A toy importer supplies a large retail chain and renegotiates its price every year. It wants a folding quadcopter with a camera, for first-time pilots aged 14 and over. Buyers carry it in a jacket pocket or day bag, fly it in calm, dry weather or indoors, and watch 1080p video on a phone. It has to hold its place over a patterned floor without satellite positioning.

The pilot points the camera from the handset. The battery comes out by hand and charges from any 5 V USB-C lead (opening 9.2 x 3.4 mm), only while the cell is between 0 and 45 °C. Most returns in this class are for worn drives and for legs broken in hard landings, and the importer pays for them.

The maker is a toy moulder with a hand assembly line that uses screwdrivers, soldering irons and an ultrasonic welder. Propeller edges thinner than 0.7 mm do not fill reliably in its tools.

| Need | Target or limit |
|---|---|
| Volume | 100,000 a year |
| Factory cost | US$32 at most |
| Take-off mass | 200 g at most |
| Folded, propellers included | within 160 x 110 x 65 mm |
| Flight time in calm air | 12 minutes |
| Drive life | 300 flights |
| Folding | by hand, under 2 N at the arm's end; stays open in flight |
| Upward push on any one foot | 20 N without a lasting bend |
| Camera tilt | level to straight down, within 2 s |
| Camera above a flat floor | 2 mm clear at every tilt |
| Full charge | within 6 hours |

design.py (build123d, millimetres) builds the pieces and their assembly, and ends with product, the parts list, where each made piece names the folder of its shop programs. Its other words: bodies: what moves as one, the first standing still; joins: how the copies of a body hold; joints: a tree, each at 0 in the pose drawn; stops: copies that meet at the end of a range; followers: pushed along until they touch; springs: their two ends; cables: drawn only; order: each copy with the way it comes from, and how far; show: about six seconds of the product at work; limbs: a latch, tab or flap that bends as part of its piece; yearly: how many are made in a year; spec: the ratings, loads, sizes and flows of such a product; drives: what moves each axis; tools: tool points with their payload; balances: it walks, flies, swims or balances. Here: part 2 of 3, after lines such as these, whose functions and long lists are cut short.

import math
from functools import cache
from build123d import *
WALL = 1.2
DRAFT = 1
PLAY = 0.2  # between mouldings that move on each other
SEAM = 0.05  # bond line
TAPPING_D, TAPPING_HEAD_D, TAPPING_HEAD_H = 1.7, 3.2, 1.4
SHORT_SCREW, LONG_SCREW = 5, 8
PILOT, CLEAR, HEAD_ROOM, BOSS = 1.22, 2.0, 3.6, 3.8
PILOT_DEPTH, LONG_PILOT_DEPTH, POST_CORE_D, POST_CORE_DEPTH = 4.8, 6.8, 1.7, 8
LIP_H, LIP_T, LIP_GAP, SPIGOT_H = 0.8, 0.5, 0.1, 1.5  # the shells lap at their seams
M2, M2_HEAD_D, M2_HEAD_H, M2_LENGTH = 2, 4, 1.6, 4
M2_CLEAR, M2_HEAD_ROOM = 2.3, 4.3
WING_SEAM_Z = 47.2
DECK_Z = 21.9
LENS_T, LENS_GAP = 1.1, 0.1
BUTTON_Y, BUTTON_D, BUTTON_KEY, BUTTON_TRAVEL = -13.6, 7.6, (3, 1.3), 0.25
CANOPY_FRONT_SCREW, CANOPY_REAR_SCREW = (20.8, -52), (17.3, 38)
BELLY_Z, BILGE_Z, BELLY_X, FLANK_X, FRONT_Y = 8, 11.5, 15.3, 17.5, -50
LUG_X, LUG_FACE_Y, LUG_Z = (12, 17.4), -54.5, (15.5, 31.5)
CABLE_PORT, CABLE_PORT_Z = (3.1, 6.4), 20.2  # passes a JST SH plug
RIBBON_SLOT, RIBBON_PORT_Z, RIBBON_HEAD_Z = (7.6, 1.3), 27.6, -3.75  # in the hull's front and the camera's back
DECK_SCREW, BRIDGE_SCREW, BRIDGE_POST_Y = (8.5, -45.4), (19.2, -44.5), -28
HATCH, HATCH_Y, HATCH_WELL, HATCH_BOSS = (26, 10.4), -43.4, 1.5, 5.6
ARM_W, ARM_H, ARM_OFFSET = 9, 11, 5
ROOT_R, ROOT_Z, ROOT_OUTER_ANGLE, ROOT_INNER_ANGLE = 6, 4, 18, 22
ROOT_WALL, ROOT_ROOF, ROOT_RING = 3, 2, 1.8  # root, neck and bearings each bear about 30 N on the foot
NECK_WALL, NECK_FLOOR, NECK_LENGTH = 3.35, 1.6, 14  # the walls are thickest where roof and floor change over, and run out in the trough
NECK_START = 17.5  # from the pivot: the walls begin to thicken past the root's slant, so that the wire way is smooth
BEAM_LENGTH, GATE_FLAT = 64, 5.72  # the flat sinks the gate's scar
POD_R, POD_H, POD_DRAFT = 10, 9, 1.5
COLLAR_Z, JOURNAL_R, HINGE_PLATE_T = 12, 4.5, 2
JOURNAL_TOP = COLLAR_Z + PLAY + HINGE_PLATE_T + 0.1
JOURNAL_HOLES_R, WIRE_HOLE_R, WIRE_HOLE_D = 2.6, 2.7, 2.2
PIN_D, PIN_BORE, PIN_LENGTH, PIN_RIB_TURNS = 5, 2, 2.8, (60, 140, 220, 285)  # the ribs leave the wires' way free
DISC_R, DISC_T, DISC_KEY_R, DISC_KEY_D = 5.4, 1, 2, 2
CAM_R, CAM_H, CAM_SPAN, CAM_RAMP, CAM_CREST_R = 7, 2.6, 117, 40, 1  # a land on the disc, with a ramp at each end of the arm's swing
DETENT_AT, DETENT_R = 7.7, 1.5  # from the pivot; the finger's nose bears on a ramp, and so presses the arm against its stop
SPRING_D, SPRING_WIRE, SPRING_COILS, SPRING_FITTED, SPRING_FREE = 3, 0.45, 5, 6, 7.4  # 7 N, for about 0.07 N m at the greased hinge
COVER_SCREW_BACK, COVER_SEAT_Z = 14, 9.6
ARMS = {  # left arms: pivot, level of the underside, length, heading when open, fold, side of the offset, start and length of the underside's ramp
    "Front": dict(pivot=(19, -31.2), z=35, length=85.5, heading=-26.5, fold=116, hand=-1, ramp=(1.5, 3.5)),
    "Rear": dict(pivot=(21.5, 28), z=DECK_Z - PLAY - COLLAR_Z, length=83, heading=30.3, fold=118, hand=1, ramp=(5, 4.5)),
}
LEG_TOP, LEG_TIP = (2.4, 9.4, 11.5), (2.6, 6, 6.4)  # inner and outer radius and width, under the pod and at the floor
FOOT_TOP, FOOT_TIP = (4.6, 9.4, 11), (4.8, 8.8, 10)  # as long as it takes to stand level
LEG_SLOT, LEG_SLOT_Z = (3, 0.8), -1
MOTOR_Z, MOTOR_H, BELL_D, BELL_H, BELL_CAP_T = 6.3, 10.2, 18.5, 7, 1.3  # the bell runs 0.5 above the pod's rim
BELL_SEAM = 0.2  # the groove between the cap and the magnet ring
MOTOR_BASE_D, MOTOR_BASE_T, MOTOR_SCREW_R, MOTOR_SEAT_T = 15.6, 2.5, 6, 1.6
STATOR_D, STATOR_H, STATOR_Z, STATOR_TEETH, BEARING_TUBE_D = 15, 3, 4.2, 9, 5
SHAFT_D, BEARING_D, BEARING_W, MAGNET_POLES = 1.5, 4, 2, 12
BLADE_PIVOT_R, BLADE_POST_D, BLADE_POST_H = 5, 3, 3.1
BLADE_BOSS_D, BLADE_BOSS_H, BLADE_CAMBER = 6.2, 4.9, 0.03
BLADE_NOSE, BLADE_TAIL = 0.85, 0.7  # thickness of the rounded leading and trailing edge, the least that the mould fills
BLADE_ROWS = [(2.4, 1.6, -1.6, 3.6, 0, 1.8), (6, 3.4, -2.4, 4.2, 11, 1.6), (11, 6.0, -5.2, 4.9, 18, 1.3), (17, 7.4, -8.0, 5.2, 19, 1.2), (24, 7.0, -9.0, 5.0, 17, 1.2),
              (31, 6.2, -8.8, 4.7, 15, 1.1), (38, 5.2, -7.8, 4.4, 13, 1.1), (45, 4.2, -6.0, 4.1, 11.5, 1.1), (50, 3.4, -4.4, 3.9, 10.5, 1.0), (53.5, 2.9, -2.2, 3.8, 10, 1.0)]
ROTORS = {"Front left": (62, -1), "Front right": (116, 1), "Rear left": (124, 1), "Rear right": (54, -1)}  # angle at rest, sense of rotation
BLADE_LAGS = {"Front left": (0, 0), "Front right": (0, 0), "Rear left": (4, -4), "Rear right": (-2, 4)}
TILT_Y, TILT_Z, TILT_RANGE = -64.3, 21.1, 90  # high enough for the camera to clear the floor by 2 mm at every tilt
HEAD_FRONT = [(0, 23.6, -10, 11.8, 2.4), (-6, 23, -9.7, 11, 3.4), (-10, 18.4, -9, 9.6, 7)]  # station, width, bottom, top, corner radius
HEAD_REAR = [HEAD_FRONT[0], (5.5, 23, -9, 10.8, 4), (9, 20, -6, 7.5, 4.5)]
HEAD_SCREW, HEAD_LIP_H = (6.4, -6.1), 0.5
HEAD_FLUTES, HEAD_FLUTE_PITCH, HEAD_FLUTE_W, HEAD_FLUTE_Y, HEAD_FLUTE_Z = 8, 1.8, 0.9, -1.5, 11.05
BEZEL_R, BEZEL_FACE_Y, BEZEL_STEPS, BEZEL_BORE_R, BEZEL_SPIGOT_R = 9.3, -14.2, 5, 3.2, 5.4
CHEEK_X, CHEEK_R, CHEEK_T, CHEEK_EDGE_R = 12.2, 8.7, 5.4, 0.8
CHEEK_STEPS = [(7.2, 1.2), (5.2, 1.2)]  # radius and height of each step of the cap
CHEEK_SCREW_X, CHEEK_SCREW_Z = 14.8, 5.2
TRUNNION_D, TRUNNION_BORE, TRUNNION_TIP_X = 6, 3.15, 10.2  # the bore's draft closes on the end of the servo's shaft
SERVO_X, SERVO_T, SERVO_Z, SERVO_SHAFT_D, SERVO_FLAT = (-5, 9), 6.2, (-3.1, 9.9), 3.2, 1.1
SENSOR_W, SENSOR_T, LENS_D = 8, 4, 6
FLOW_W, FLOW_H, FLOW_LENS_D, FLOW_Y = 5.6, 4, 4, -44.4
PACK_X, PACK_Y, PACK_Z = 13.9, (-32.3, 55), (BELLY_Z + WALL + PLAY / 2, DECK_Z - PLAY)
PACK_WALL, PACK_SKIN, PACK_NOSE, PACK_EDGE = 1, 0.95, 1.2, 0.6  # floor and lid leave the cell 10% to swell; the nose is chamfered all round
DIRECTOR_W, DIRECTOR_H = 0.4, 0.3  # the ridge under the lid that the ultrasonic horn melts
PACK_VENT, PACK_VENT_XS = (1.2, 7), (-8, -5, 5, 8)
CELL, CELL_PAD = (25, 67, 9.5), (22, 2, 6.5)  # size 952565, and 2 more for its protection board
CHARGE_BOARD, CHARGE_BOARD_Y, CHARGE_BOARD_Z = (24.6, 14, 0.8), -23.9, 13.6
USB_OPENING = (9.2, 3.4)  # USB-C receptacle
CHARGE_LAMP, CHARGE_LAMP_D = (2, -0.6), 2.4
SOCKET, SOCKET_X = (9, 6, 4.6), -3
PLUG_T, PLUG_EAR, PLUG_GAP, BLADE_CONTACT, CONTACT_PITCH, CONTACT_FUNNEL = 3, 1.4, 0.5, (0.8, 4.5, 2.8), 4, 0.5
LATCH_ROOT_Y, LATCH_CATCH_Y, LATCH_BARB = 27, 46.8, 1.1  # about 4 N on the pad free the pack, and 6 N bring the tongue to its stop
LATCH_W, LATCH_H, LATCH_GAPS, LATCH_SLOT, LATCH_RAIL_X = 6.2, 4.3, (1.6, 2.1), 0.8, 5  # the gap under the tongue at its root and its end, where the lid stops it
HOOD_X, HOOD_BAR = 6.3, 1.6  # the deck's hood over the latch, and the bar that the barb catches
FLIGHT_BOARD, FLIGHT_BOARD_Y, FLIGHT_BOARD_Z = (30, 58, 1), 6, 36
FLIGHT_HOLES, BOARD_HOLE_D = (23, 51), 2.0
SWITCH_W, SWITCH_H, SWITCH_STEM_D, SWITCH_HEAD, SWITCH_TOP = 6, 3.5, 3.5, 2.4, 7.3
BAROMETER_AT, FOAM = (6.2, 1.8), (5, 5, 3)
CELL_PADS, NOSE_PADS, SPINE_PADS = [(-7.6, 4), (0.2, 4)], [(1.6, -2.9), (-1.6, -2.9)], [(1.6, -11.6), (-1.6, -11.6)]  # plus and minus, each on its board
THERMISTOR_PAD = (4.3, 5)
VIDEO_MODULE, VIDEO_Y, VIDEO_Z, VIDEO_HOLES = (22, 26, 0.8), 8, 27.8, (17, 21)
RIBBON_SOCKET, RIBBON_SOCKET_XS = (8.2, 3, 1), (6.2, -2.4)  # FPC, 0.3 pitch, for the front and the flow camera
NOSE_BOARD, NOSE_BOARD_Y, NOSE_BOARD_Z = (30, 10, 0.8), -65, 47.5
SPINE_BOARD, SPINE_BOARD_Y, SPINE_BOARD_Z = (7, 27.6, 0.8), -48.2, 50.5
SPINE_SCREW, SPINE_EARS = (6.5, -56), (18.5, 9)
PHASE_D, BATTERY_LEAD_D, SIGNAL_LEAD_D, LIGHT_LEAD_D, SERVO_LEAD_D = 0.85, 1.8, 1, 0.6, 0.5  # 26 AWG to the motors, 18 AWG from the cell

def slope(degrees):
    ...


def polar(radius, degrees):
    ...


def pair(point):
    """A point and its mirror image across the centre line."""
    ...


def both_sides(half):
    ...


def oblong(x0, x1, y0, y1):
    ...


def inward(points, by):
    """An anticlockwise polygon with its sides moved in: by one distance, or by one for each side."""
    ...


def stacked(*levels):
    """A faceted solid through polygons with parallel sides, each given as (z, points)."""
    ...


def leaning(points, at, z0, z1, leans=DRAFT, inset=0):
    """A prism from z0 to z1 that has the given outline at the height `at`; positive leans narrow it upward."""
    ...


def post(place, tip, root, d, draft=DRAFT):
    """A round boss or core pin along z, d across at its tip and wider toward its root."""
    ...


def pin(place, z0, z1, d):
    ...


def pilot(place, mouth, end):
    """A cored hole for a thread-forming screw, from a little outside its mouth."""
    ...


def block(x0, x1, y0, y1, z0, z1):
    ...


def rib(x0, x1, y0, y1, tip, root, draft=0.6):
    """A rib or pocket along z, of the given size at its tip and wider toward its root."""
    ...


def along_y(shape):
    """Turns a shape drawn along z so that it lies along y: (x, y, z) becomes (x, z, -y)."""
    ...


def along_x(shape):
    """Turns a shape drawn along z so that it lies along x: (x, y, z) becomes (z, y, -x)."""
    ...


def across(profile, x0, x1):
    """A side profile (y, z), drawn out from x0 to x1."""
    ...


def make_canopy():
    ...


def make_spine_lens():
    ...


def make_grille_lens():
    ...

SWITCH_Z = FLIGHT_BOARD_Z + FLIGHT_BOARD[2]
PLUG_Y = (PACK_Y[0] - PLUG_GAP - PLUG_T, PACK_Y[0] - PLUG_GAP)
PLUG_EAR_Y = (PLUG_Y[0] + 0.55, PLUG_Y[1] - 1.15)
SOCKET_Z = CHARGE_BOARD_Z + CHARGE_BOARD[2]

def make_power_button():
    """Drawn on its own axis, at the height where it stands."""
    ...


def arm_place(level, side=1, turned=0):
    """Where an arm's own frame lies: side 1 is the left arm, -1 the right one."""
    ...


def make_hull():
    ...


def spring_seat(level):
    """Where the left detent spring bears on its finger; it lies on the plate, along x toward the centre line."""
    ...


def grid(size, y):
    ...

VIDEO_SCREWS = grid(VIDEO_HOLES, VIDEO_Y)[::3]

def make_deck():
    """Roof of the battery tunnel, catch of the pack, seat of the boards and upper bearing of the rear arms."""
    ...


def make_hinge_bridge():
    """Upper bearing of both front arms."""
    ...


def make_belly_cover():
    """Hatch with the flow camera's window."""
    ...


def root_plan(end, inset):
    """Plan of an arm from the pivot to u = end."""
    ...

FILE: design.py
def root_channel(level, low=ROOT_Z - 1):
    """The wire way in the root and the hollow round the pin, open below."""
    step, roof = ARMS[level]["length"] - BEAM_LENGTH, ARM_H - ROOT_ROOF
    with BuildPart() as channel:
        extrude(Pos(0, 0, low) * root_plan(step + 2, ROOT_WALL - (roof - low) * slope(0.6)), roof - low, taper=0.6)
        add(post((0, 0), roof, low, 2 * (ROOT_R - ROOT_RING), 0.6))
        for side in (1, -1):
            wall, swell = ARM_OFFSET + side * (ARM_W / 2 - ROOT_WALL + 0.2), ARM_OFFSET + side * (ARM_W / 2 - NECK_WALL)
            add(leaning([(NECK_START, wall), (step - 0.5, swell), (step + 2, swell), (step + 2, wall + side)][::side], roof, low, roof, -0.6), mode=Mode.SUBTRACT)
        split(bisect_by=Plane((step, 0, roof), z_dir=(1, 0, slope(5))), keep=Keep.BOTTOM)
    return channel.part


def disc_angle(level):
    """Where the wires' side of the hinge disc points in the arm's frame. The cam lies opposite, and its first ramp at the finger when the arm is open."""
    return CAM_SPAN / 2 - abs(ARMS[level]["heading"])


def journal_holes(level):
    """The wires' way, which scallops the pin's root, the two pilot holes and the seat of the disc's key."""
    turn, floor = disc_angle(level), ARM_H - WALL - 0.1
    return [post(polar(WIRE_HOLE_R, turn), ROOT_Z + 2.5, ARM_H - ROOT_ROOF, WIRE_HOLE_D - 5 * slope(3), 3) + pin(polar(WIRE_HOLE_R, turn), ARM_H - ROOT_ROOF, JOURNAL_TOP + 1, WIRE_HOLE_D),
            *[pilot(polar(JOURNAL_HOLES_R, turn + side), JOURNAL_TOP, floor) for side in (90, 270)], pin(polar(-DISC_KEY_R, turn), ARM_H, JOURNAL_TOP + 1, DISC_KEY_D)]


def leg_section(length, z, inner, outer, width):
    """Flat toward the body and round toward the outside."""
    with BuildSketch(Plane((length, ARM_OFFSET, z))) as section:
        with BuildLine():
            flank = inner + (outer - inner) * 0.55
            ThreePointArc((flank, -width / 2), (outer, 0), (flank, width / 2))
            Polyline((flank, width / 2), (inner, width * 0.42), (inner, -width * 0.42), (flank, -width / 2))
        make_face()
    return section.sketch


def leg(level, inset=0):
    """The front leg, which rises into the pod's wall, or the rear foot."""
    length, ground = ARMS[level]["length"], -ARMS[level]["z"]
    top, tip = (LEG_TOP, LEG_TIP) if level == "Front" else (FOOT_TOP, FOOT_TIP)
    heights = (ground + (10 if level == "Front" else 1) * inset, WALL + 0.5 if inset else 0.6)
    with BuildPart() as solid:
        sections = []
        for z in heights:
            inner, outer, width = (b + (a - b) * (z - ground) / -ground for a, b in zip(top, tip))
            sections.append(leg_section(length, z, inner + inset - (z - ground) * slope(DRAFT) + 0.2, outer - inset, width - 2 * inset))
        loft(sections, ruled=True)
    return solid.part


def leg_slot(level):
    """The slot under the pod, in the outer face of leg or foot."""
    length, (width, height) = ARMS[level]["length"], LEG_SLOT
    return along_x(rib(-LEG_SLOT_Z - height / 2, -LEG_SLOT_Z + height / 2, ARM_OFFSET - width / 2, ARM_OFFSET + width / 2, length + POD_R - 2.2, length + POD_R + 1, 3))


def arm_room(level):
    """Trough and pod, open above."""
    length = ARMS[level]["length"]
    step, half, (ahead, ramp) = length - BEAM_LENGTH, ARM_W / 2 - WALL, ARMS[level]["ramp"]
    neck, thick, floor = ARM_W / 2 - NECK_WALL + 0.1, ARM_W / 2 - ROOT_WALL + 0.1, ROOT_Z + NECK_FLOOR
    widths = [(step - 1, neck), (step + 0.8, neck), (step + 4, thick), (step + NECK_LENGTH / 2, thick), (step + NECK_LENGTH, half), (length, half)]
    plan = [(u, ARM_OFFSET - v) for u, v in widths] + [(u, ARM_OFFSET + v) for u, v in reversed(widths)]
    with BuildPart() as room:
        add(leaning(plan, ARM_H, WALL, ARM_H + 1, -DRAFT))
        with BuildSketch(Plane.XZ):
            Polygon((step, ARM_H + 1), (step, ARM_H - ROOT_ROOF), (step + (ARM_H - ROOT_ROOF - floor) * slope(5), floor), (step + ahead + 0.8, floor), (step + ahead + ramp + 0.8, WALL), (length, WALL), (length, ARM_H + 1), align=None)
        extrude(amount=20, both=True, mode=Mode.INTERSECT)
        add(post((length, ARM_OFFSET), WALL, ARM_H + 1, 2 * (POD_R - WALL - (POD_H - WALL) * slope(POD_DRAFT)), POD_DRAFT))
    return room.part


def cover_slot(level):
    """The slot in the outer wall through which the cover is prised off."""
    u = ARMS[level]["length"] - BEAM_LENGTH + 10
    return rib(u, u + 1, ARM_OFFSET + 2, ARM_OFFSET + ARM_W / 2 + 1, ARM_H - 3, ARM_H + 1, 3)


@cache
def arm_shell(level):
    length, (ahead, ramp), tip = ARMS[level]["length"], ARMS[level]["ramp"], ROOT_Z - PLAY - PIN_LENGTH
    step, motor = length - BEAM_LENGTH, (length, ARM_OFFSET)
    screws = [(length, ARM_OFFSET + side * MOTOR_SCREW_R) for side in (1, -1)]
    cover_screw = (length - COVER_SCREW_BACK, ARM_OFFSET)
    with BuildPart() as room:
        add(arm_room(level))
        add([post(place, MOTOR_Z, 0, M2_HEAD_ROOM + 2) for place in screws], mode=Mode.SUBTRACT)
        add(post(cover_screw, COVER_SEAT_Z, 0, BOSS - 0.2, 0.6), mode=Mode.SUBTRACT)
        add(leg(level, 1))
    with BuildPart() as channel:
        add(root_channel(level))
        add([Rot(0, 0, disc_angle(level) + turn) * rib(0, ROOT_R, -0.6, 0.6, ROOT_Z + 0.1, ARM_H) for turn in PIN_RIB_TURNS], mode=Mode.SUBTRACT)
    with BuildPart() as arm:
        extrude(Pos(0, 0, ARM_H) * -root_plan(length, 0), ARM_H, taper=DRAFT)
        with BuildSketch(Plane.XZ):
            Polygon((-10, ROOT_Z), (step + ahead, ROOT_Z), (step + ahead + ramp, 0), (-10, 0), align=None)
        extrude(amount=20, both=True, mode=Mode.SUBTRACT)
        add(rib(-ROOT_R - 1, -GATE_FLAT, -3, 3, ARM_H, 0), mode=Mode.SUBTRACT)
        add(post(motor, 0, POD_H, 2 * (POD_R - POD_H * slope(POD_DRAFT)), POD_DRAFT))
        add(post(motor, POD_H, ARM_H + 1, 2 * (POD_R - 0.3), 40), mode=Mode.SUBTRACT)
        add(leg(level))
        add(pin((0, 0), ARM_H - 0.5, COLLAR_Z, 2 * (ROOT_R - 0.3)))
        add(pin((0, 0), ARM_H, JOURNAL_TOP, 2 * JOURNAL_R))
        chamfer(arm.edges().group_by(Axis.Z)[-1], 0.3)
        add([room.part, channel.part], mode=Mode.SUBTRACT)
        add(post((0, 0), ROOT_Z - PLAY, ARM_H - 0.5, PIN_D, 0.6))  # lower pivot pin
        add([pin((0, 0), tip + 0.3, ROOT_Z - PLAY, PIN_D), post((0, 0), tip, tip + 0.3, PIN_D - 0.6, 45)])
        add([post((0, 0), ARM_H - ROOT_ROOF, tip - 1, PIN_BORE - 0.2, 0.6), *journal_holes(level)], mode=Mode.SUBTRACT)
        for place in screws:
            add([post(place, MOTOR_Z - MOTOR_SEAT_T, -1, M2_HEAD_ROOM), pin(place, 0, MOTOR_Z + 1, M2_CLEAR)], mode=Mode.SUBTRACT)
        add(pilot(cover_screw, COVER_SEAT_Z, COVER_SEAT_Z - PILOT_DEPTH - 1), mode=Mode.SUBTRACT)
        add([cover_slot(level), leg_slot(level)], mode=Mode.SUBTRACT)
    return arm.part


def make_front_right_arm():
    return arm_shell("Front")


def make_front_left_arm():
    with BuildPart() as arm:
        add(arm_shell("Front"))
        mirror(about=Plane.XZ, mode=Mode.REPLACE)
    return arm.part


def make_rear_left_arm():
    return arm_shell("Rear")


def make_rear_right_arm():
    with BuildPart() as arm:
        add(arm_shell("Rear"))
        mirror(about=Plane.XZ, mode=Mode.REPLACE)
    return arm.part


@cache
def make_arm_cover():
    """One cover for all four arms, drawn from the motor's axis with its underside on z = 0."""
    start, end, half, inner = -BEAM_LENGTH + 0.3, -POD_R - 1.2, ARM_W / 2, ARM_W / 2 - WALL - 0.12
    screw, seat, plan = (-COVER_SCREW_BACK, 0), COVER_SEAT_Z - ARM_H, oblong(start, end, -half, half)
    with BuildPart() as cover:
        add(stacked((0, plan), (0.5, plan), (WALL, inward(plan, [0.5, 0.7, 1.2, 0.7]))))
        add(stacked((WALL, oblong(start + 7, end - 8, -2.2, 2.2)), (WALL + 0.4, oblong(start + 7.5, end - 8.5, -1.7, 1.7))))  # raised strake
        for side in (1, -1):  # lips inside the trough
            add(block(start + NECK_LENGTH, screw[0] - 4, side * inner, side * (inner - 1), -1.2, 0))
        tongue = ARM_W / 2 - NECK_WALL - 0.1
        add(block(start, start + 1.8, -tongue, tongue, -ROOT_ROOF - 1.1, 0))
        add(block(start - 1.6, start + 1.8, -tongue, tongue, -ROOT_ROOF - 1.1, -ROOT_ROOF - 0.1))  # tongue under the root's roof
        add(pin(screw, seat, 0, HEAD_ROOM + 2))
        add([pin(screw, seat + 1, WALL + 1, HEAD_ROOM), pin(screw, seat, 0, CLEAR)], mode=Mode.SUBTRACT)
    return cover.part


@cache
def make_lead_sleeve():
    """Holds a motor's three leads where they leave the journal."""
    with BuildPart() as sleeve:
        with BuildSketch():
            Circle(WIRE_HOLE_D / 2 - 0.02)
            Circle(WIRE_HOLE_D / 2 - 0.15, mode=Mode.SUBTRACT)
        extrude(amount=ARM_H - WALL - JOURNAL_TOP)
    return sleeve.part


@cache
def make_detent_spring():
    """Presses a detent finger on the hinge disc's cam."""
    with BuildPart() as spring:
        with BuildSketch():
            Circle(SPRING_D / 2)
            Circle(SPRING_D / 2 - SPRING_WIRE, mode=Mode.SUBTRACT)
        extrude(amount=SPRING_FITTED)
    return spring.part


def cam_plan():
    """The disc's cam, about -x. Each ramp touches the finger's nose when the arm is at a stop."""
    turn = 180 - CAM_SPAN / 2
    touch = Vector(*polar(DETENT_AT, turn)) + Vector(*polar(DETENT_R, turn + 180 - CAM_RAMP))
    along = Vector(*polar(1, turn + 90 - CAM_RAMP))
    ramp = [(p.X, p.Y) for p in (touch - along * 3, touch + along * 3)]
    with BuildSketch() as plan:
        Polygon(*ramp, (-2 * CAM_R, ramp[1][1]), (-2 * CAM_R, -ramp[1][1]), *[(x, -y) for x, y in reversed(ramp)], align=None)
        Circle(CAM_R, mode=Mode.INTERSECT)
        fillet([v for v in plan.vertices() if abs(math.hypot(v.X, v.Y) - CAM_R) < 0.01], CAM_CREST_R)
    return plan.sketch


@cache
def make_hinge_disc():
    """Keeps an arm's journal in its plate, and carries the detent's cam."""
    with BuildPart() as disc:
        with BuildSketch():
            Circle(DISC_R)
            with Locations((0, JOURNAL_HOLES_R), (0, -JOURNAL_HOLES_R)):
                Circle(CLEAR / 2, mode=Mode.SUBTRACT)
            with Locations((WIRE_HOLE_R + 2, 0)):
                SlotCenterToCenter(4, WIRE_HOLE_D, mode=Mode.SUBTRACT)
        extrude(amount=DISC_T)
        with BuildSketch():
            add(cam_plan())
            Circle(DISC_R - 0.1, mode=Mode.SUBTRACT)
        extrude(amount=CAM_H)
        add(pin((-DISC_KEY_R, 0), -1.2, 0, DISC_KEY_D - PLAY))
    return disc.part


# ---------------------------------------------------------------- motors and blades


@cache
def make_motor_base():
    tube_top = MOTOR_H - BELL_CAP_T - 0.9
    with BuildPart() as base:
        with BuildSketch():
            Circle(MOTOR_BASE_D / 2)
            with Locations((MOTOR_BASE_D / 2, 0), (-MOTOR_BASE_D / 2, 0)):
                Circle(4, mode=Mode.SUBTRACT)
            with Locations((0, MOTOR_SCREW_R), (0, -MOTOR_SCREW_R)):
                Circle(M2 / 2, mode=Mode.SUBTRACT)
        extrude(amount=MOTOR_BASE_T)
        add(pin((0, 0), 0, tube_top, BEARING_TUBE_D))
        add([pin((0, 0), 0, tube_top, BEARING_D - 1), pin((0, 0), 0, BEARING_W, BEARING_D), pin((0, 0), tube_top - BEARING_W, tube_top, BEARING_D)], mode=Mode.SUBTRACT)
    return base.part


@cache
def make_motor_bearing():
    with BuildPart() as bearing:
        with BuildSketch():
            Circle(BEARING_D / 2)
            Circle(SHAFT_D / 2 + 0.02, mode=Mode.SUBTRACT)
        extrude(amount=BEARING_W)
    return bearing.part


@cache
def make_motor_stator():
    with BuildPart() as stator:
        with BuildSketch(Plane.XY.offset(STATOR_Z)):
            Circle(STATOR_D / 2)
            Circle(STATOR_D / 2 - 0.6, mode=Mode.SUBTRACT)
            with PolarLocations(STATOR_D / 2, STATOR_TEETH, 180 / STATOR_TEETH):
                Rectangle(2, 1, mode=Mode.SUBTRACT)
            with PolarLocations(5.1, STATOR_TEETH):
                Rectangle(4, 1.2)
            Circle(BEARING_TUBE_D / 2 + 1)
            Circle(BEARING_TUBE_D / 2, mode=Mode.SUBTRACT)
        extrude(amount=STATOR_H)
        with Locations((0, 0, STATOR_Z + STATOR_H / 2)), PolarLocations(5.3, STATOR_TEETH):
            Box(2.6, 2.6, STATOR_H + 1.8)  # windings
    return stator.part


@cache
def make_motor_bell():
    low, under = MOTOR_H - BELL_H, MOTOR_H - BELL_CAP_T
    posts = [(BLADE_PIVOT_R, 0), (-BLADE_PIVOT_R, 0)]
    with BuildPart() as bell:
        add(pin((0, 0), low, MOTOR_H, BELL_D))
        chamfer(bell.edges().group_by(Axis.Z)[-1], 0.5)
        add(pin((0, 0), low, under, BELL_D - 1), mode=Mode.SUBTRACT)
        with BuildSketch(Plane.XY.offset(under - BELL_SEAM)):
            Circle(BELL_D)
            Circle(BELL_D / 2 - BELL_SEAM / 2, mode=Mode.SUBTRACT)
        extrude(amount=-BELL_SEAM, mode=Mode.SUBTRACT)
        with BuildSketch(Plane.XY.offset(under)) as windows:
            Circle(BELL_D / 2 - 1.4)
            Circle(2.2, mode=Mode.SUBTRACT)
            for angle in (0, 60, 120):
                Rectangle(BELL_D, 1.1, rotation=angle, mode=Mode.SUBTRACT)
            with Locations(posts):
                Circle(BLADE_POST_D / 2 + 0.6, mode=Mode.SUBTRACT)
        extrude(amount=BELL_CAP_T, mode=Mode.SUBTRACT)
        with BuildSketch(Plane.XY.offset(STATOR_Z - 0.5)):
            with PolarLocations(STATOR_D / 2 + 0.7, MAGNET_POLES):
                Rectangle(1, 3)  # magnets
        extrude(amount=STATOR_H + 1)
        add([pin((0, 0), -1, MOTOR_H + 0.3, SHAFT_D), pin((0, 0), under - 0.85, under, 2.6), pin((0, 0), -0.4, -0.05, 3)])  # shaft, its shoulder and its clip
        add([pin(place, MOTOR_H, MOTOR_H + BLADE_POST_H, BLADE_POST_D) for place in posts])
        add([pin(place, under, MOTOR_H + BLADE_POST_H, M2) for place in posts], mode=Mode.SUBTRACT)
    return bell.part


def blade_camber(row):
    """Leading edge, middle and trailing edge of a blade section's mean line, as (y, z)."""
    _, lead, trail, z, pitch, _ = row
    drop = (lead - trail) * slope(pitch)
    return (lead, z), ((lead + trail) / 2, z - drop / 2 + (lead - trail) * BLADE_CAMBER * min(pitch / 10, 1)), (trail, z - drop)


@cache
def make_blade_ccw():
    """Drawn from its pivot along +x, with the leading edge toward +y."""
    waist = BLADE_ROWS[0][3]
    with BuildPart() as blade:
        for row in BLADE_ROWS:
            lead, middle, trail = blade_camber(row)
            nose, tail = polar(BLADE_NOSE / 2, row[4]), polar(BLADE_TAIL / 2, row[4])
            upper, lower = ([(lead[0] - nose[0] - way * nose[1], lead[1] - nose[1] + way * nose[0]), (middle[0], middle[1] + way * row[5] / 2),
                             (trail[0] + tail[0] - way * tail[1], trail[1] + tail[1] + way * tail[0])] for way in (1, -1))
            with BuildSketch(Plane.YZ.offset(row[0])):
                with BuildLine():
                    ThreePointArc(*upper)
                    ThreePointArc(upper[2], trail, lower[2])
                    ThreePointArc(*lower[::-1])
                    ThreePointArc(lower[0], lead, upper[0])
                make_face()
        loft()
        with BuildSketch(Plane.XZ):
            radius = BLADE_BOSS_D / 2
            Polygon((0, 0), (radius - 0.15, 0), (radius, waist), (radius - 0.05, BLADE_BOSS_H), (0, BLADE_BOSS_H), align=None)
        revolve(axis=Axis.Z)
        add([pin((0, 0), -1, BLADE_BOSS_H, BLADE_POST_D + PLAY), pin((0, 0), BLADE_POST_H - 0.15, BLADE_BOSS_H + 1, M2_HEAD_ROOM)], mode=Mode.SUBTRACT)
    return blade.part


@cache
def make_blade_cw():
    with BuildPart() as blade:
        add(make_blade_ccw())
        mirror(about=Plane.XZ, mode=Mode.REPLACE)
    return blade.part


# ---------------------------------------------------------------- camera


def head_skin(rows, inset):
    with BuildPart() as skin:
        for k, (y, width, bottom, top, radius) in enumerate(rows):
            y -= math.copysign(inset * (0, 0.4, 1)[k], y)
            with BuildSketch(Plane.XZ.offset(-y)):
                with Locations((0, (bottom + top) / 2)):
                    RectangleRounded(width - 2 * inset, top - bottom - 2 * inset, radius - inset)
        loft(ruled=True)
    return skin.part


def head_lip(gap=0):
    """The back half's lip above and below the trunnions, or with a gap the front half's rebate for it."""
    _, width, bottom, top, radius = HEAD_FRONT[0]
    with BuildPart() as lip:
        with BuildSketch(Plane.XZ):
            with Locations((0, (bottom + top) / 2)):
                for inset, mode in ((WALL - LIP_T - gap / 2, Mode.ADD), (WALL + 2 * gap, Mode.SUBTRACT)):
                    RectangleRounded(width - 2 * inset, top - bottom - 2 * inset, radius - inset, mode=mode)
            Rectangle(2 * width, TRUNNION_D + 2 - 2 * gap, mode=Mode.SUBTRACT)
        extrude(amount=HEAD_LIP_H + gap)
    return lip.part


def head_half(rows):
    """A half shell of the camera head, with the nest for the servo and the half bores for the trunnions."""
    way, end = math.copysign(1, rows[-1][0]), rows[-1][0]
    screws, nest = pair((HEAD_SCREW[0], -HEAD_SCREW[1])), SERVO_T / 2 + SEAM
    with BuildPart() as room:
        add(head_skin(rows, WALL))
        add([along_y(post(place, 0, end, BOSS if way < 0 else HEAD_ROOM + 2, 0.6)) for place in screws], mode=Mode.SUBTRACT)
        for x in (SERVO_X[0] - 0.1, SERVO_X[1] - 1.3):  # ribs
            add(along_y(rib(x - 1, x + 1, -SERVO_Z[1] - 3, -SERVO_Z[0] + 4, way * 0.8, end)), mode=Mode.SUBTRACT)
        add(block(SERVO_X[0] - SEAM, SERVO_X[1] + SEAM, 0, way * nest, SERVO_Z[0] - SEAM, SERVO_Z[1] + SEAM))
        add(along_y(rib(SERVO_X[0] - 3, 0.5 - SENSOR_W / 2, -2, 2, way * (nest + 1.4), 0)))  # way for the servo's leads
    with BuildPart() as half:
        add(head_skin(rows, 0))
        add(room.part, mode=Mode.SUBTRACT)
        add(along_x(pin((0, 0), -CHEEK_X, CHEEK_X, TRUNNION_D + PLAY)), mode=Mode.SUBTRACT)
    return half.part

@cache
def make_camera_front():
    face, half = HEAD_FRONT[-1][0], SENSOR_W / 2 + LENS_GAP
    with BuildPart() as shell:
        add(head_half(HEAD_FRONT))
        add(along_y(rib(-half - 1.15, half + 1.15, -half - 1.15, half + 1.15, -SERVO_T / 2 - 1.5, face + 0.5)))  # nest of the camera module
        add(along_y(rib(-half, half, -half, half, -SERVO_T / 2 - SENSOR_T - 0.3, -1)), mode=Mode.SUBTRACT)
        add(along_y(pin((0, 0), face - 1, face + 4, LENS_D + PLAY)), mode=Mode.SUBTRACT)
        add(along_y(pin((0, 0), face - 1, face + 0.8, 2 * (BEZEL_SPIGOT_R - 1.3))), mode=Mode.SUBTRACT)
        add([along_y(pilot(place, 0, -PILOT_DEPTH)) for place in pair((HEAD_SCREW[0], -HEAD_SCREW[1]))], mode=Mode.SUBTRACT)
        add(head_lip(LIP_GAP), mode=Mode.SUBTRACT)
        flute = along_y(rib(-HEAD_FLUTE_W / 2, HEAD_FLUTE_W / 2, -HEAD_FLUTE_Z - 2, -HEAD_FLUTE_Z, HEAD_FLUTE_Y, face, 0.6))
        with GridLocations(HEAD_FLUTE_PITCH, 0, HEAD_FLUTES, 1):
            add(flute, mode=Mode.SUBTRACT)
    return shell.part


def head_port():
    """The slot for the ribbon in the camera's back."""
    width, height = RIBBON_SLOT
    return along_y(rib(-width / 2, width / 2, -RIBBON_HEAD_Z - height / 2, -RIBBON_HEAD_Z + height / 2, HEAD_REAR[-1][0] + 0.1, 0, 0.6))


@cache
def make_camera_back():
    with BuildPart() as shell:
        add([head_half(HEAD_REAR), head_lip()])
        add(head_port(), mode=Mode.SUBTRACT)
        for place in pair((HEAD_SCREW[0], -HEAD_SCREW[1])):
            add([along_y(post(place, WALL, HEAD_REAR[-1][0] + 1, HEAD_ROOM, 0.6)), along_y(pin(place, -1, 2, CLEAR))], mode=Mode.SUBTRACT)
    return shell.part


@cache
def make_lens_bezel():
    """Drawn along z from its seat on the head; the rings step down toward the lens."""
    height, rim = HEAD_FRONT[-1][0] - BEZEL_FACE_Y, BEZEL_R - 0.9
    run, rise, spigot = (rim - BEZEL_BORE_R - 0.6) / BEZEL_STEPS, (height - 0.9) / BEZEL_STEPS, BEZEL_SPIGOT_R - 1.3 - SEAM
    rings = [point for k in range(BEZEL_STEPS) for point in ((rim - k * run, height - k * rise), (rim - k * run - 0.4, height - (k + 1) * rise))]
    with BuildPart() as bezel:
        with BuildSketch(Plane.XZ):
            Polygon((BEZEL_R, 0), (BEZEL_R - 0.1, height - 0.3), (BEZEL_R - 0.4, height), *rings, (BEZEL_BORE_R, 0.9), (BEZEL_BORE_R, -0.7), (spigot, -0.7), (spigot, 0),
                    (spigot + 1.4, 0), (rim - 0.9, 1.9), (rim - 0.4, 1.9), (rim - 0.3, 0), align=None)
        revolve(axis=Axis.Z)
    return bezel.part


def cheek_plan(inset):
    """Side view of a cheek: the round part and the arm to its lug."""
    back, low, high = LUG_FACE_Y - TILT_Y - inset, LUG_Z[0] - TILT_Z + inset, CHEEK_R - 0.5 - inset
    with BuildSketch() as plan:
        Circle(CHEEK_R - inset)
        Polygon(*oblong(0, back, low, high), align=None)
    return plan.face()


def cheek_bore():
    """Screw pocket in the cheek's front, and the screw's hole in its back."""
    place, back = (CHEEK_SCREW_X, -CHEEK_SCREW_Z), LUG_FACE_Y - TILT_Y
    with BuildPart() as bore:
        add(along_y(post(place, back - WALL, -CHEEK_R - 1, HEAD_ROOM - 0.15, 0.5)))
        add(along_y(pin(place, back - 2, back + 1, CLEAR)))
    return bore.part


CHEEK_KEY_Z = CABLE_PORT_Z - CABLE_PORT[1] / 2 - TILT_Z + 0.4


def cheek_notch():
    """The leads' way out through the cheek's back."""
    back = LUG_FACE_Y - TILT_Y
    return along_x(rib(-1.8, -CHEEK_KEY_Z - 2.3, back - 2, back + 1, CHEEK_SCREW_X + 1.1, CHEEK_X - 1, 3))


@cache
def cheek(driven):
    """The left cheek; the driven one has a flat in its trunnion for the servo's shaft, the other a slot for the leads."""
    outer, back, key = CHEEK_X + CHEEK_T, LUG_FACE_Y - TILT_Y, CABLE_PORT[0] / 2 - PLAY
    with BuildPart() as room:
        extrude(Plane.YZ.offset(CHEEK_X) * cheek_plan(WALL), CHEEK_T - 1, dir=(1, 0, 0), taper=0.6)
        add(along_x(pin((0, 0), outer - 2, outer + 0.2, 2 * (CHEEK_STEPS[0][0] - WALL))))
        add(along_x(pin((0, 0), outer - 2, outer + CHEEK_STEPS[0][1], 2 * (CHEEK_STEPS[1][0] - 1))))
    with BuildPart() as shell:
        extrude(Plane.YZ.offset(CHEEK_X) * cheek_plan(0), CHEEK_T, dir=(1, 0, 0), taper=0.6)
        fillet(shell.edges().group_by(Axis.X)[-1], CHEEK_EDGE_R)
        x = outer
        for radius, height in CHEEK_STEPS:
            add(along_x(post((0, 0), x + height, x, 2 * radius - 0.4, 10)))
            x += height
        add(room.part, mode=Mode.SUBTRACT)
        add(along_x(post((0, 0), TRUNNION_TIP_X, x - 1, TRUNNION_D - 0.06, 0.6)))
        with BuildPart(mode=Mode.SUBTRACT):
            add(along_x(post((0, 0), x - 1.5, TRUNNION_TIP_X - 1, TRUNNION_BORE, 0.6)))
            if driven:
                add(along_x(rib(-3, 3, SERVO_FLAT + 0.08, 3, TRUNNION_TIP_X - 2, x)), mode=Mode.SUBTRACT)
            else:
                add(along_x(rib(-1.1, 1.1, 0, TRUNNION_D / 2 + 0.5, outer - 1, TRUNNION_TIP_X - 1)))
        add(cheek_bore(), mode=Mode.SUBTRACT)
        add(block(CHEEK_SCREW_X - key, CHEEK_SCREW_X + key, back - 0.5, back + 2, CHEEK_KEY_Z, CHEEK_KEY_Z + 2))  # key in the lug's port
        add(cheek_notch(), mode=Mode.SUBTRACT)
    return shell.part


def make_left_cheek():
    return cheek(True)


def make_right_cheek():
    with BuildPart() as shell:
        add(cheek(False))
        mirror(about=Plane.YZ, mode=Mode.REPLACE)
    return shell.part


def make_servo_case():
    with BuildPart() as case:
        add(block(*SERVO_X, -SERVO_T / 2, SERVO_T / 2, *SERVO_Z))
        fillet(case.edges().filter_by(Axis.X), 0.6)
        add(along_x(pin((0, 0), SERVO_X[1] - 4, SERVO_X[1], SERVO_SHAFT_D + 0.06)), mode=Mode.SUBTRACT)
    return case.part


def make_servo_output():
    with BuildPart() as shaft:
        add(along_x(pin((0, 0), SERVO_X[1] - 3.95, TRUNNION_TIP_X + 5, SERVO_SHAFT_D)))
        add(block(SERVO_X[1] + 0.5, CHEEK_X + CHEEK_T, SERVO_FLAT, 3, -3, 3), mode=Mode.SUBTRACT)
    return shaft.part


def lens_module(width, height, barrel_d, barrel_h):
    """An image sensor in its square holder, on z = 0, with its lens barrel above."""
    with BuildPart() as module:
        Box(width, width, height, align=(Align.CENTER, Align.CENTER, Align.MIN))
        add(pin((0, 0), height, height + barrel_h, barrel_d))
        with Locations((0, 0, height + barrel_h)):
            Cylinder(barrel_d / 2 - 0.9, 1, mode=Mode.SUBTRACT)
        with Locations((0, 0, height + barrel_h - 0.1 - barrel_d / 2)):
            Sphere(barrel_d / 2 - 0.05, arc_size1=45, align=None)
    return module.part


def make_camera_module():
    return lens_module(SENSOR_W, SENSOR_T, LENS_D, 3.8)


def make_flow_camera():
    return lens_module(FLOW_W, FLOW_H, FLOW_LENS_D, 1)


# ---------------------------------------------------------------- battery pack


PACK_FLOOR_Z, PACK_RIM_Z = PACK_Z[0] + PACK_SKIN, PACK_Z[1] - PACK_SKIN
BULKHEAD_Y = CHARGE_BOARD_Y + CHARGE_BOARD[1] / 2 + PLAY
CELL_PAD_Y = BULKHEAD_Y + PACK_WALL + 0.15
CELL_Y = CELL_PAD_Y + CELL_PAD[1] + CELL[1] / 2
CELL_LEAD_Z = PACK_RIM_Z - 2.2


def pack_plan(inset=0):
    front, rear = PACK_Y
    return inward(both_sides([(PACK_X - PACK_NOSE, front), (PACK_X, front + 1.5 * PACK_NOSE), (PACK_X, rear)]), inset)


def pack_body(inset, bottom, top):
    return leaning(pack_plan(), PACK_RIM_Z, bottom, top, -0.6, inset)


def nose_chamfer(z, way):
    """The lead-in on the lower (-1) or upper (1) edge of the pack's nose."""
    front, run = PACK_Y[0], 2 * PACK_EDGE
    return across([(front - run, z - 2 * way * PACK_EDGE), (front + 2 * run, z + way * PACK_EDGE), (front - run, z + way * PACK_EDGE)], -20, 20)


def pack_vents(z):
    """Slots over and under the charger."""
    with BuildPart() as vents:
        with BuildSketch(Plane.XY.offset(z)):
            with Locations([(x, CHARGE_BOARD_Y) for x in PACK_VENT_XS]):
                SlotOverall(*PACK_VENT[::-1], rotation=90)
        extrude(amount=PACK_SKIN)
    return vents.part


def pack_notches():
    """Openings for the USB-C receptacle and the blade socket; the lid closes them above."""
    usb, socket, foot = USB_OPENING[0] / 2, SOCKET[0] / 2 + 0.1, SOCKET_Z - 0.1
    return [rib(PACK_X - PACK_WALL - 0.2, PACK_X + 1, CHARGE_BOARD_Y - usb, CHARGE_BOARD_Y + usb, foot, PACK_Z[1], 3.5),
            rib(SOCKET_X - socket, SOCKET_X + socket, PACK_Y[0] - 1, PACK_Y[0] + PACK_WALL + 0.2, foot, PACK_Z[1], 3.5)]


@cache
def make_battery_tray():
    floor, front = PACK_FLOOR_Z, PACK_Y[0]
    with BuildPart() as tray:
        add(pack_body(0, PACK_Z[0], PACK_RIM_Z))
        add(nose_chamfer(PACK_Z[0], -1), mode=Mode.SUBTRACT)
        for back in (2, 4.5):  # ridges for the thumb, behind the hull
            add(rib(-8, 8, PACK_Y[1] - back - 0.3, PACK_Y[1] - back + 0.3, PACK_Z[0] - 0.5, PACK_Z[0] + 0.1, 15))
        add(pack_body(PACK_WALL, floor, PACK_RIM_Z + 1), mode=Mode.SUBTRACT)
        for side in (1, -1):  # ledges under the charge board
            add(rib(side * 10.6, side * (PACK_X - 1), front + 0.7, front + 3, CHARGE_BOARD_Z, floor - 0.2))
            add(rib(side * 11.2, side * (PACK_X - 0.5), CHARGE_BOARD_Y + 5.5, CHARGE_BOARD_Y + 7.5, CHARGE_BOARD_Z, floor - 0.3))
        add(rib(0.5 - PACK_X, PACK_X - 0.5, BULKHEAD_Y, BULKHEAD_Y + PACK_WALL, PACK_RIM_Z - 0.1, floor - 0.3, 0.5))  # it takes the plug's push, and walls the charger off from the cell
        for (x, _), d in (*[(pad, BATTERY_LEAD_D) for pad in CELL_PADS], (THERMISTOR_PAD, 1)):
            add(rib(x - d / 2 - 0.1, x + d / 2 + 0.1, BULKHEAD_Y - 0.5, BULKHEAD_Y + 1.5, CELL_LEAD_Z - d / 2 - 0.1, PACK_RIM_Z, 3), mode=Mode.SUBTRACT)
        add([*pack_notches(), pack_vents(PACK_Z[0])], mode=Mode.SUBTRACT)
    return tray.part


def latch_room(end=PACK_Y[1] + 0.5):
    """The gap under the latch's tongue and the slots beside it, which widen toward the tail."""
    lid, rings = PACK_Z[1], []
    for y in (LATCH_ROOT_Y, end):
        share, draft = (y - LATCH_ROOT_Y) / (PACK_Y[1] - LATCH_ROOT_Y), (y - LATCH_ROOT_Y) * slope(0.52)
        floor, under = lid + (PACK_Y[1] - y) * slope(0.52) + 0.02, lid + LATCH_GAPS[0] + (LATCH_GAPS[1] - LATCH_GAPS[0]) * share
        tongue, rail, top = LATCH_W / 2 - draft, LATCH_W / 2 + LATCH_SLOT + draft, lid + LATCH_H + LATCH_BARB + 0.5
        rings.append(Wire.make_polygon([(x, y, z) for x, z in both_sides([(rail, floor), (rail, top), (tongue, top), (tongue, under)])]))
    return Solid.make_loft(rings, ruled=True)


def pack_latch():
    """A tongue between two guard rails on the lid. A pinch on its pad frees the pack and draws it out."""
    lid, end, nose = PACK_Z[1], PACK_Y[1] - 0.05, LATCH_ROOT_Y - 2.4
    top, half, pad = lid + LATCH_H, LATCH_W / 2 + 0.2, LATCH_CATCH_Y + PLAY + HOOD_BAR + 1
    with BuildPart() as latch:
        plan = both_sides([(LATCH_RAIL_X - 1, nose), (LATCH_RAIL_X, nose + 1.5), (LATCH_RAIL_X, end)])
        add(leaning(plan, lid, lid - 0.3, top, 0.6))
        add(across([(nose - 1, top - 1.2), (nose + 2, top + 0.3), (nose - 1, top + 0.3)], -10, 10), mode=Mode.SUBTRACT)
        for side in (1, -1):  # the rails fall away beside the pad
            add(across([(pad - 2, top + 0.1), (pad + 1, lid + LATCH_GAPS[1]), (end + 1, lid + LATCH_GAPS[1]), (end + 1, top + 0.1)], side * half, side * 10), mode=Mode.SUBTRACT)
        add(across([(LATCH_CATCH_Y - 2.9, top), (LATCH_CATCH_Y, top), (LATCH_CATCH_Y, top + LATCH_BARB), (LATCH_CATCH_Y - 0.5, top + LATCH_BARB)], -half, half))
        for y, height in ((pad + 0.6, 0.4), (pad + 2.4, 0.4), (end - 0.9, LATCH_BARB)):
            add(across([(y - 0.6, top), (y + 0.6, top), (y + 0.4, top + height), (y - 0.4, top + height)], -half, half))
        add(latch_room(), mode=Mode.SUBTRACT)
    return latch.part


def energy_director():
    """A ridge under the lid, along the middle of the tray's rim. It is drawn as moulded, though the weld melts it into the rim"""
    middle = PACK_WALL / 2
    with BuildPart() as ridge:
        add(stacked((PACK_RIM_Z - DIRECTOR_H, pack_plan(middle - 0.03)), (PACK_RIM_Z, pack_plan(middle - DIRECTOR_W / 2))))
        add(stacked((PACK_RIM_Z - DIRECTOR_H, pack_plan(middle + 0.03)), (PACK_RIM_Z, pack_plan(middle + DIRECTOR_W / 2))), mode=Mode.SUBTRACT)
    return ridge.part


@cache
def make_battery_lid():
    inner, front = PACK_X - PACK_WALL - 0.1, PACK_Y[0]
    with BuildPart() as lid:
        add(leaning(pack_plan(), PACK_RIM_Z, PACK_RIM_Z, PACK_Z[1], 2))
        add(nose_chamfer(PACK_Z[1] + 0.15, 1), mode=Mode.SUBTRACT)
        add([pack_latch(), energy_director()])
        for side in (1, -1):  # tongues that set it on the tray; along the cell they lie in the room that its round edges leave
            add(block(side * (inner - 1), side * (inner - 1 - WALL), front + PACK_WALL + 0.1, front + 3, PACK_RIM_Z - 1.5, PACK_RIM_Z))
            add(block(side * inner, side * (inner - WALL), CHARGE_BOARD_Y + 5.2, BULKHEAD_Y - 0.1, PACK_RIM_Z - 1.5, PACK_RIM_Z))
            for y in (CELL_Y - 6, PACK_Y[1] - 8):
                add(block(side * inner, side * (inner - 0.7), y, y + 6, PACK_RIM_Z - 0.8, PACK_RIM_Z))
        add(block(PACK_X - WALL, PACK_X, CHARGE_BOARD_Y - USB_OPENING[0] / 2 + SEAM, CHARGE_BOARD_Y + USB_OPENING[0] / 2 - SEAM, SOCKET_Z + USB_OPENING[1], PACK_RIM_Z))
        add(block(SOCKET_X - SOCKET[0] / 2, SOCKET_X + SOCKET[0] / 2, front, front + WALL, SOCKET_Z + SOCKET[2] + 0.1, PACK_RIM_Z))
        add([pin((CHARGE_LAMP[0], CHARGE_BOARD_Y + CHARGE_LAMP[1]), PACK_RIM_Z, PACK_Z[1], CHARGE_LAMP_D), pack_vents(PACK_RIM_Z)], mode=Mode.SUBTRACT)
    return lid.part


def make_pouch_cell():
    with BuildPart() as cell:
        Box(*CELL, align=(Align.CENTER, Align.CENTER, Align.MIN))
        fillet(cell.edges().filter_by(Axis.Y), 2)
    return cell.part


def make_cell_pad():
    """Foam between the bulkhead and the cell's end, against a crash on the nose."""
    with BuildPart() as pad:
        Box(*CELL_PAD, align=(Align.CENTER, Align.MIN, Align.MIN))
    return pad.part


def contact_section(grow_x, grow_z):
    return oblong(-BLADE_CONTACT[0] / 2 - grow_x, BLADE_CONTACT[0] / 2 + grow_x, -BLADE_CONTACT[2] / 2 - grow_z, BLADE_CONTACT[2] / 2 + grow_z)


def make_battery_socket():
    """Drawn from the middle of its mouth's lower edge."""
    with BuildPart() as socket:
        Box(*SOCKET, align=(Align.CENTER, Align.MIN, Align.MIN))
        slot = along_y(stacked((0, contact_section(CONTACT_FUNNEL, CONTACT_FUNNEL)), (0.9, contact_section(0.02, 0.25)), (BLADE_CONTACT[1] + 0.5, contact_section(0.02, 0.25))))
        with Locations([(x, 0, SOCKET[2] / 2) for x in (CONTACT_PITCH / 2, -CONTACT_PITCH / 2)]):
            add(slot, mode=Mode.SUBTRACT)
    return socket.part


def make_battery_plug():
    """Drawn from the middle of its face's lower edge."""
    with BuildPart() as plug:
        Box(SOCKET[0], PLUG_T, SOCKET[2], align=(Align.CENTER, Align.MAX, Align.MIN))
        add(block(-SOCKET[0] / 2 - PLUG_EAR, SOCKET[0] / 2 + PLUG_EAR, PLUG_EAR_Y[0] - PLUG_Y[1], PLUG_EAR_Y[1] - PLUG_Y[1], 0, SOCKET[2]))
        blade = along_y(stacked((0, contact_section(0, 0)), (BLADE_CONTACT[1] - 0.7, contact_section(0, 0)), (BLADE_CONTACT[1], contact_section(-0.28, -0.4))))
        with Locations([(x, 0, SOCKET[2] / 2) for x in (CONTACT_PITCH / 2, -CONTACT_PITCH / 2)]):
            add(blade)
    return plug.part


# ---------------------------------------------------------------- boards and screws


def bare_board(size, holes=(), radius=1):
    with BuildPart() as board:
        with BuildSketch():
            RectangleRounded(size[0], size[1], radius)
            if holes:
                with Locations(*holes):
                    Circle(BOARD_HOLE_D / 2, mode=Mode.SUBTRACT)
        extrude(amount=size[2])
    return board.part


def make_flight_board():
    return bare_board(FLIGHT_BOARD, grid(FLIGHT_HOLES, 0))


def make_charge_board():
    return bare_board(CHARGE_BOARD)


def make_nose_light_board():
    return bare_board(NOSE_BOARD)


def spine_board_outline():
    half, end, ear, y = SPINE_BOARD[0] / 2, SPINE_BOARD[1] / 2, SPINE_EARS[0] / 2, SPINE_SCREW[1] - SPINE_BOARD_Y
    return both_sides([(ear, -end), (ear, y + SPINE_EARS[1] / 2 - 1), (half, y + SPINE_EARS[1] / 2 + 3), (half, end)])


def make_spine_light_board():
    with BuildPart() as board:
        with BuildSketch():
            Polygon(*spine_board_outline(), align=None)
            with Locations(pair((SPINE_SCREW[0], SPINE_SCREW[1] - SPINE_BOARD_Y))):
                Circle(BOARD_HOLE_D / 2, mode=Mode.SUBTRACT)
        extrude(amount=SPINE_BOARD[2])
    return board.part


def make_video_module():
    with BuildPart() as module:
        add(bare_board(VIDEO_MODULE, [(x, y - VIDEO_Y) for x, y in VIDEO_SCREWS]))
        add(block(-6, 6, -7, 7, VIDEO_MODULE[2], VIDEO_MODULE[2] + 1.8))  # shield can
        with Locations([(x, 0.5 - VIDEO_MODULE[1] / 2, VIDEO_MODULE[2]) for x in RIBBON_SOCKET_XS]):
            Box(*RIBBON_SOCKET, align=(Align.CENTER, Align.MIN, Align.MIN))
    return module.part


def make_switch_case():
    with BuildPart() as case:
        Box(SWITCH_W, SWITCH_W, SWITCH_H, align=(Align.CENTER, Align.CENTER, Align.MIN))
        add(pin((0, 0), SWITCH_H - 1.5 - BUTTON_TRAVEL, SWITCH_H, SWITCH_STEM_D + 0.1), mode=Mode.SUBTRACT)
    return case.part


def make_switch_stem():
    with BuildPart() as stem:
        add(pin((0, 0), SWITCH_H - 1.5, SWITCH_H + 1, SWITCH_STEM_D))
        add(block(-SWITCH_HEAD / 2, SWITCH_HEAD / 2, -SWITCH_HEAD / 2, SWITCH_HEAD / 2, SWITCH_H + 1, SWITCH_TOP))
    return stem.part


def make_barometer_foam():
    with BuildPart() as foam:
        Box(*FOAM, align=(Align.CENTER, Align.CENTER, Align.MIN))
        Box(3.4, 3.4, 2.4, mode=Mode.SUBTRACT)
    return foam.part


def pan_screw(d, length, head_d, head_h, point):
    with BuildPart() as screw:
        with BuildSketch(Plane.XZ):
            with BuildLine():
                Polyline((head_d / 2, head_h / 2), (head_d / 2, 0), (d / 2, 0), (d / 2, point[1] - length), (point[0] / 2, -length), (0, -length), (0, head_h), (head_d * 0.32, head_h))
                RadiusArc((head_d * 0.32, head_h), (head_d / 2, head_h / 2), head_h * 0.7)
            make_face()
        revolve(axis=Axis.Z)
        with Locations((0, 0, head_h)):
            for angle in (0, 90):
                Box(head_d * 0.55, head_d * 0.13, head_h, rotation=(0, 0, angle), mode=Mode.SUBTRACT)
    return screw.part


def make_tapping_screw(length=SHORT_SCREW):
    return pan_screw(TAPPING_D, length, TAPPING_HEAD_D, TAPPING_HEAD_H, (0.3, 1.35))


def make_motor_screw():
    return pan_screw(M2, M2_LENGTH, M2_HEAD_D, M2_HEAD_H, (1.5, 0.25))


# ---------------------------------------------------------------- where the copies stand

CORNERS = [(level, side, f"{level} {name}") for level in ARMS for side, name in ((1, "left"), (-1, "right"))]
UPSIDE_DOWN, FACING_FRONT, FACING_REAR = Rot(180, 0, 0), Rot(90, 0, 0), Rot(-90, 0, 0)
HEAD = Pos(0, TILT_Y, TILT_Z)


def hand(level, side):
    return ARMS[level]["hand"] * side


def pod_place(level, side):
    """The arm's frame, moved to its motor's axis."""
    return arm_place(level, side) * Pos(ARMS[level]["length"], hand(level, side) * ARM_OFFSET, 0)


def bell_place(level, side, name):
    return Pos(pod_place(level, side).position) * Pos(0, 0, MOTOR_Z) * Rot(0, 0, ROTORS[name][0])


def blade_places(level, side, name):
    return [bell_place(level, side, name) * Rot(0, 0, turn) * Pos(BLADE_PIVOT_R, 0, MOTOR_H) * Rot(0, 0, lag) for turn, lag in zip((0, 180), BLADE_LAGS[name])]


PODS = [pod_place(level, side) for level, side, _ in CORNERS]
MOTORS = [pod * Pos(0, 0, MOTOR_Z) for pod in PODS]
DISCS = [arm_place(level, side) * Pos(0, 0, JOURNAL_TOP) * Rot(0, 0, hand(level, side) * disc_angle(level)) for level, side, _ in CORNERS]
SPRINGS = [Pos(side * x, y, z) * Rot(0, -side * 90, 0) for x, y, z in map(spring_seat, ARMS) for side in (1, -1)]
BLADES = {sense: [place for corner in CORNERS if ROTORS[corner[2]][1] == sense for place in blade_places(*corner)] for sense in (1, -1)}
BEARING_ZS = (0, MOTOR_H - BELL_CAP_T - 0.9 - BEARING_W)
FLOW_Z = BELLY_Z + WALL + FLOW_H

if __name__ == "__main__":
    screw, long_screw, motor_screw = make_tapping_screw(), make_tapping_screw(LONG_SCREW), make_motor_screw()
    assembly = Compound(children=[
        Pos(0, 0, 0) * make_hull(),  # Hull-1
        Pos(0, 0, 0) * make_canopy(),  # Canopy-1
        Pos(0, 0, 0) * make_spine_lens(),  # Spine lens-1
        Pos(0, 0, 0) * make_grille_lens(),  # Grille lens-1
        Pos(0, BUTTON_Y, 0) * make_power_button(),  # Power button-1
        Pos(0, 0, 0) * make_deck(),  # Deck-1
        Pos(0, 0, 0) * make_hinge_bridge(),  # Hinge bridge-1
        Pos(0, 0, 0) * make_belly_cover(),  # Belly cover-1
        arm_place("Front", 1) * make_front_left_arm(),  # Front left arm-1
        arm_place("Front", -1) * make_front_right_arm(),  # Front right arm-1
        arm_place("Rear", 1) * make_rear_left_arm(),  # Rear left arm-1
        arm_place("Rear", -1) * make_rear_right_arm(),  # Rear right arm-1
        *[pod * Pos(0, 0, ARM_H) * make_arm_cover() for pod in PODS],  # Arm cover
        *[disc * make_hinge_disc() for disc in DISCS],  # Hinge disc
        *[seat * make_detent_spring() for seat in SPRINGS],  # Detent spring
        *[disc * Pos(WIRE_HOLE_R, 0, 0) * make_lead_sleeve() for disc in DISCS],  # Lead sleeve
        *[motor * make_motor_base() for motor in MOTORS],  # Motor base
        *[motor * make_motor_stator() for motor in MOTORS],  # Motor stator
        *[motor * Pos(0, 0, z) * make_motor_bearing() for motor in MOTORS for z in BEARING_ZS],  # Motor bearing
        *[bell_place(*corner) * make_motor_bell() for corner in CORNERS],  # Motor bell
        *[place * Pos(0, 0, SEAM) * make_blade_cw() for place in BLADES[-1]],  # Propeller blade CW
        *[place * Pos(0, 0, SEAM) * make_blade_ccw() for place in BLADES[1]],  # Propeller blade CCW
        HEAD * make_left_cheek(),  # Left cheek-1
        HEAD * make_right_cheek(),  # Right cheek-1
        HEAD * make_camera_front(),  # Camera front-1
        HEAD * make_camera_back(),  # Camera back-1
        HEAD * Pos(0, HEAD_FRONT[-1][0], 0) * FACING_FRONT * make_lens_bezel(),  # Lens bezel-1
        HEAD * Pos(0, -SERVO_T / 2 - 0.3, 0) * FACING_FRONT * make_camera_module(),  # Camera module-1
        HEAD * make_servo_case(),  # Tilt servo case-1
        HEAD * make_servo_output(),  # Tilt servo output-1
        Pos(0, FLOW_Y, FLOW_Z) * UPSIDE_DOWN * make_flow_camera(),  # Flow camera-1
        Pos(0, 0, 0) * make_battery_tray(),  # Battery tray-1
        Pos(0, 0, 0) * make_battery_lid(),  # Battery lid-1
        Pos(0, CELL_Y, PACK_FLOOR_Z + SEAM) * make_pouch_cell(),  # Pouch cell-1
        Pos(0, CELL_PAD_Y, PACK_FLOOR_Z + SEAM) * make_cell_pad(),  # Cell pad-1
        Pos(0, CHARGE_BOARD_Y, CHARGE_BOARD_Z) * make_charge_board(),  # Charge board-1
        Pos(SOCKET_X, PACK_Y[0], SOCKET_Z) * make_battery_socket(),  # Battery socket-1
        Pos(SOCKET_X, PLUG_Y[1], SOCKET_Z) * make_battery_plug(),  # Battery plug-1
        Pos(0, FLIGHT_BOARD_Y, FLIGHT_BOARD_Z) * make_flight_board(),  # Flight board-1
        Pos(0, BUTTON_Y, SWITCH_Z) * make_switch_case(),  # Power switch case-1
        Pos(0, BUTTON_Y, SWITCH_Z) * make_switch_stem(),  # Power switch stem-1
        Pos(*BAROMETER_AT, SWITCH_Z) * make_barometer_foam(),  # Barometer foam-1
        Pos(0, VIDEO_Y, VIDEO_Z) * make_video_module(),  # Video module-1
        Pos(0, NOSE_BOARD_Y + NOSE_BOARD[2] / 2, NOSE_BOARD_Z) * FACING_FRONT * make_nose_light_board(),  # Nose light board-1
        Pos(0, SPINE_BOARD_Y, SPINE_BOARD_Z) * make_spine_light_board(),  # Spine light board-1
        *[place * Pos(0, 0, BLADE_POST_H) * motor_screw for corner in CORNERS for place in blade_places(*corner)],  # Blade screw with nylon patch
        *[motor * Pos(0, y, -MOTOR_SEAT_T) * UPSIDE_DOWN * motor_screw for motor in MOTORS for y in (MOTOR_SCREW_R, -MOTOR_SCREW_R)],  # Motor screw with nylon patch
        *[pod * Pos(-COVER_SCREW_BACK, 0, COVER_SEAT_Z + 1) * screw for pod in PODS],  # Cover screw
        *[disc * Pos(0, y, DISC_T) * screw for disc in DISCS for y in (JOURNAL_HOLES_R, -JOURNAL_HOLES_R)],  # Disc screw
        *[Pos(*place, DECK_Z + WALL) * screw for place in pair(DECK_SCREW)],  # Deck screw
        *[Pos(*place, WING_SEAM_Z + HINGE_PLATE_T) * long_screw for place in [*pair(BRIDGE_SCREW), (0, BRIDGE_POST_Y)]],  # Bridge screw
        *[Pos(*place, BELLY_Z + HATCH_WELL) * UPSIDE_DOWN * screw for place in pair(DECK_SCREW)],  # Belly screw
        *[Pos(*place, SWITCH_Z) * screw for place in grid(FLIGHT_HOLES, FLIGHT_BOARD_Y)],  # Flight board screw
        *[Pos(*place, VIDEO_Z + VIDEO_MODULE[2]) * screw for place in VIDEO_SCREWS],  # Video module screw
        *[Pos(*place, SPINE_BOARD_Z) * UPSIDE_DOWN * screw for place in pair(SPINE_SCREW)],  # Light board screw
        *[HEAD * Pos(x, WALL, z) * FACING_REAR * screw for x, z in pair(HEAD_SCREW)],  # Camera screw
        *[Pos(x, LUG_FACE_Y - WALL, z) * FACING_FRONT * screw for x, z in pair((CHEEK_SCREW_X, TILT_Z + CHEEK_SCREW_Z))],  # Cheek screw
        *[Pos(*place, WING_SEAM_Z - SPIGOT_H - WALL) * UPSIDE_DOWN * screw for place in pair(CANOPY_FRONT_SCREW)],  # Front canopy screw
        *[Pos(*place, DECK_Z - WALL) * UPSIDE_DOWN * long_screw for place in pair(CANOPY_REAR_SCREW)],  # Rear canopy screw
    ])


def moulded(folder, material="ABS", finish="#2e2f31 plastic"):
    return {"folder": folder, "material": material, "finish": finish}


def board(folder):
    return {"folder": folder, "material": "FR4", "finish": "green"}


def bought(name, material, finish, grams, **more):
    return {"bought": name, "material": material, "finish": finish, "grams": grams, **more}


def tapped(places, mouth, end):
    return [{"male": False, "d": M2, "pitch": 0.4, "from": [*place, mouth], "to": [*place, end]} for place in places]


def point(place, *local):
    return list((place * Pos(*local)).position) if local else list(place.position)


def copies(name, numbers):
    return [f"{name}-{n}" for n in numbers]


MOTOR = "brushless outrunner motor 1503, 4000 KV, 3.7 V, 5 A, shaft 1.5"
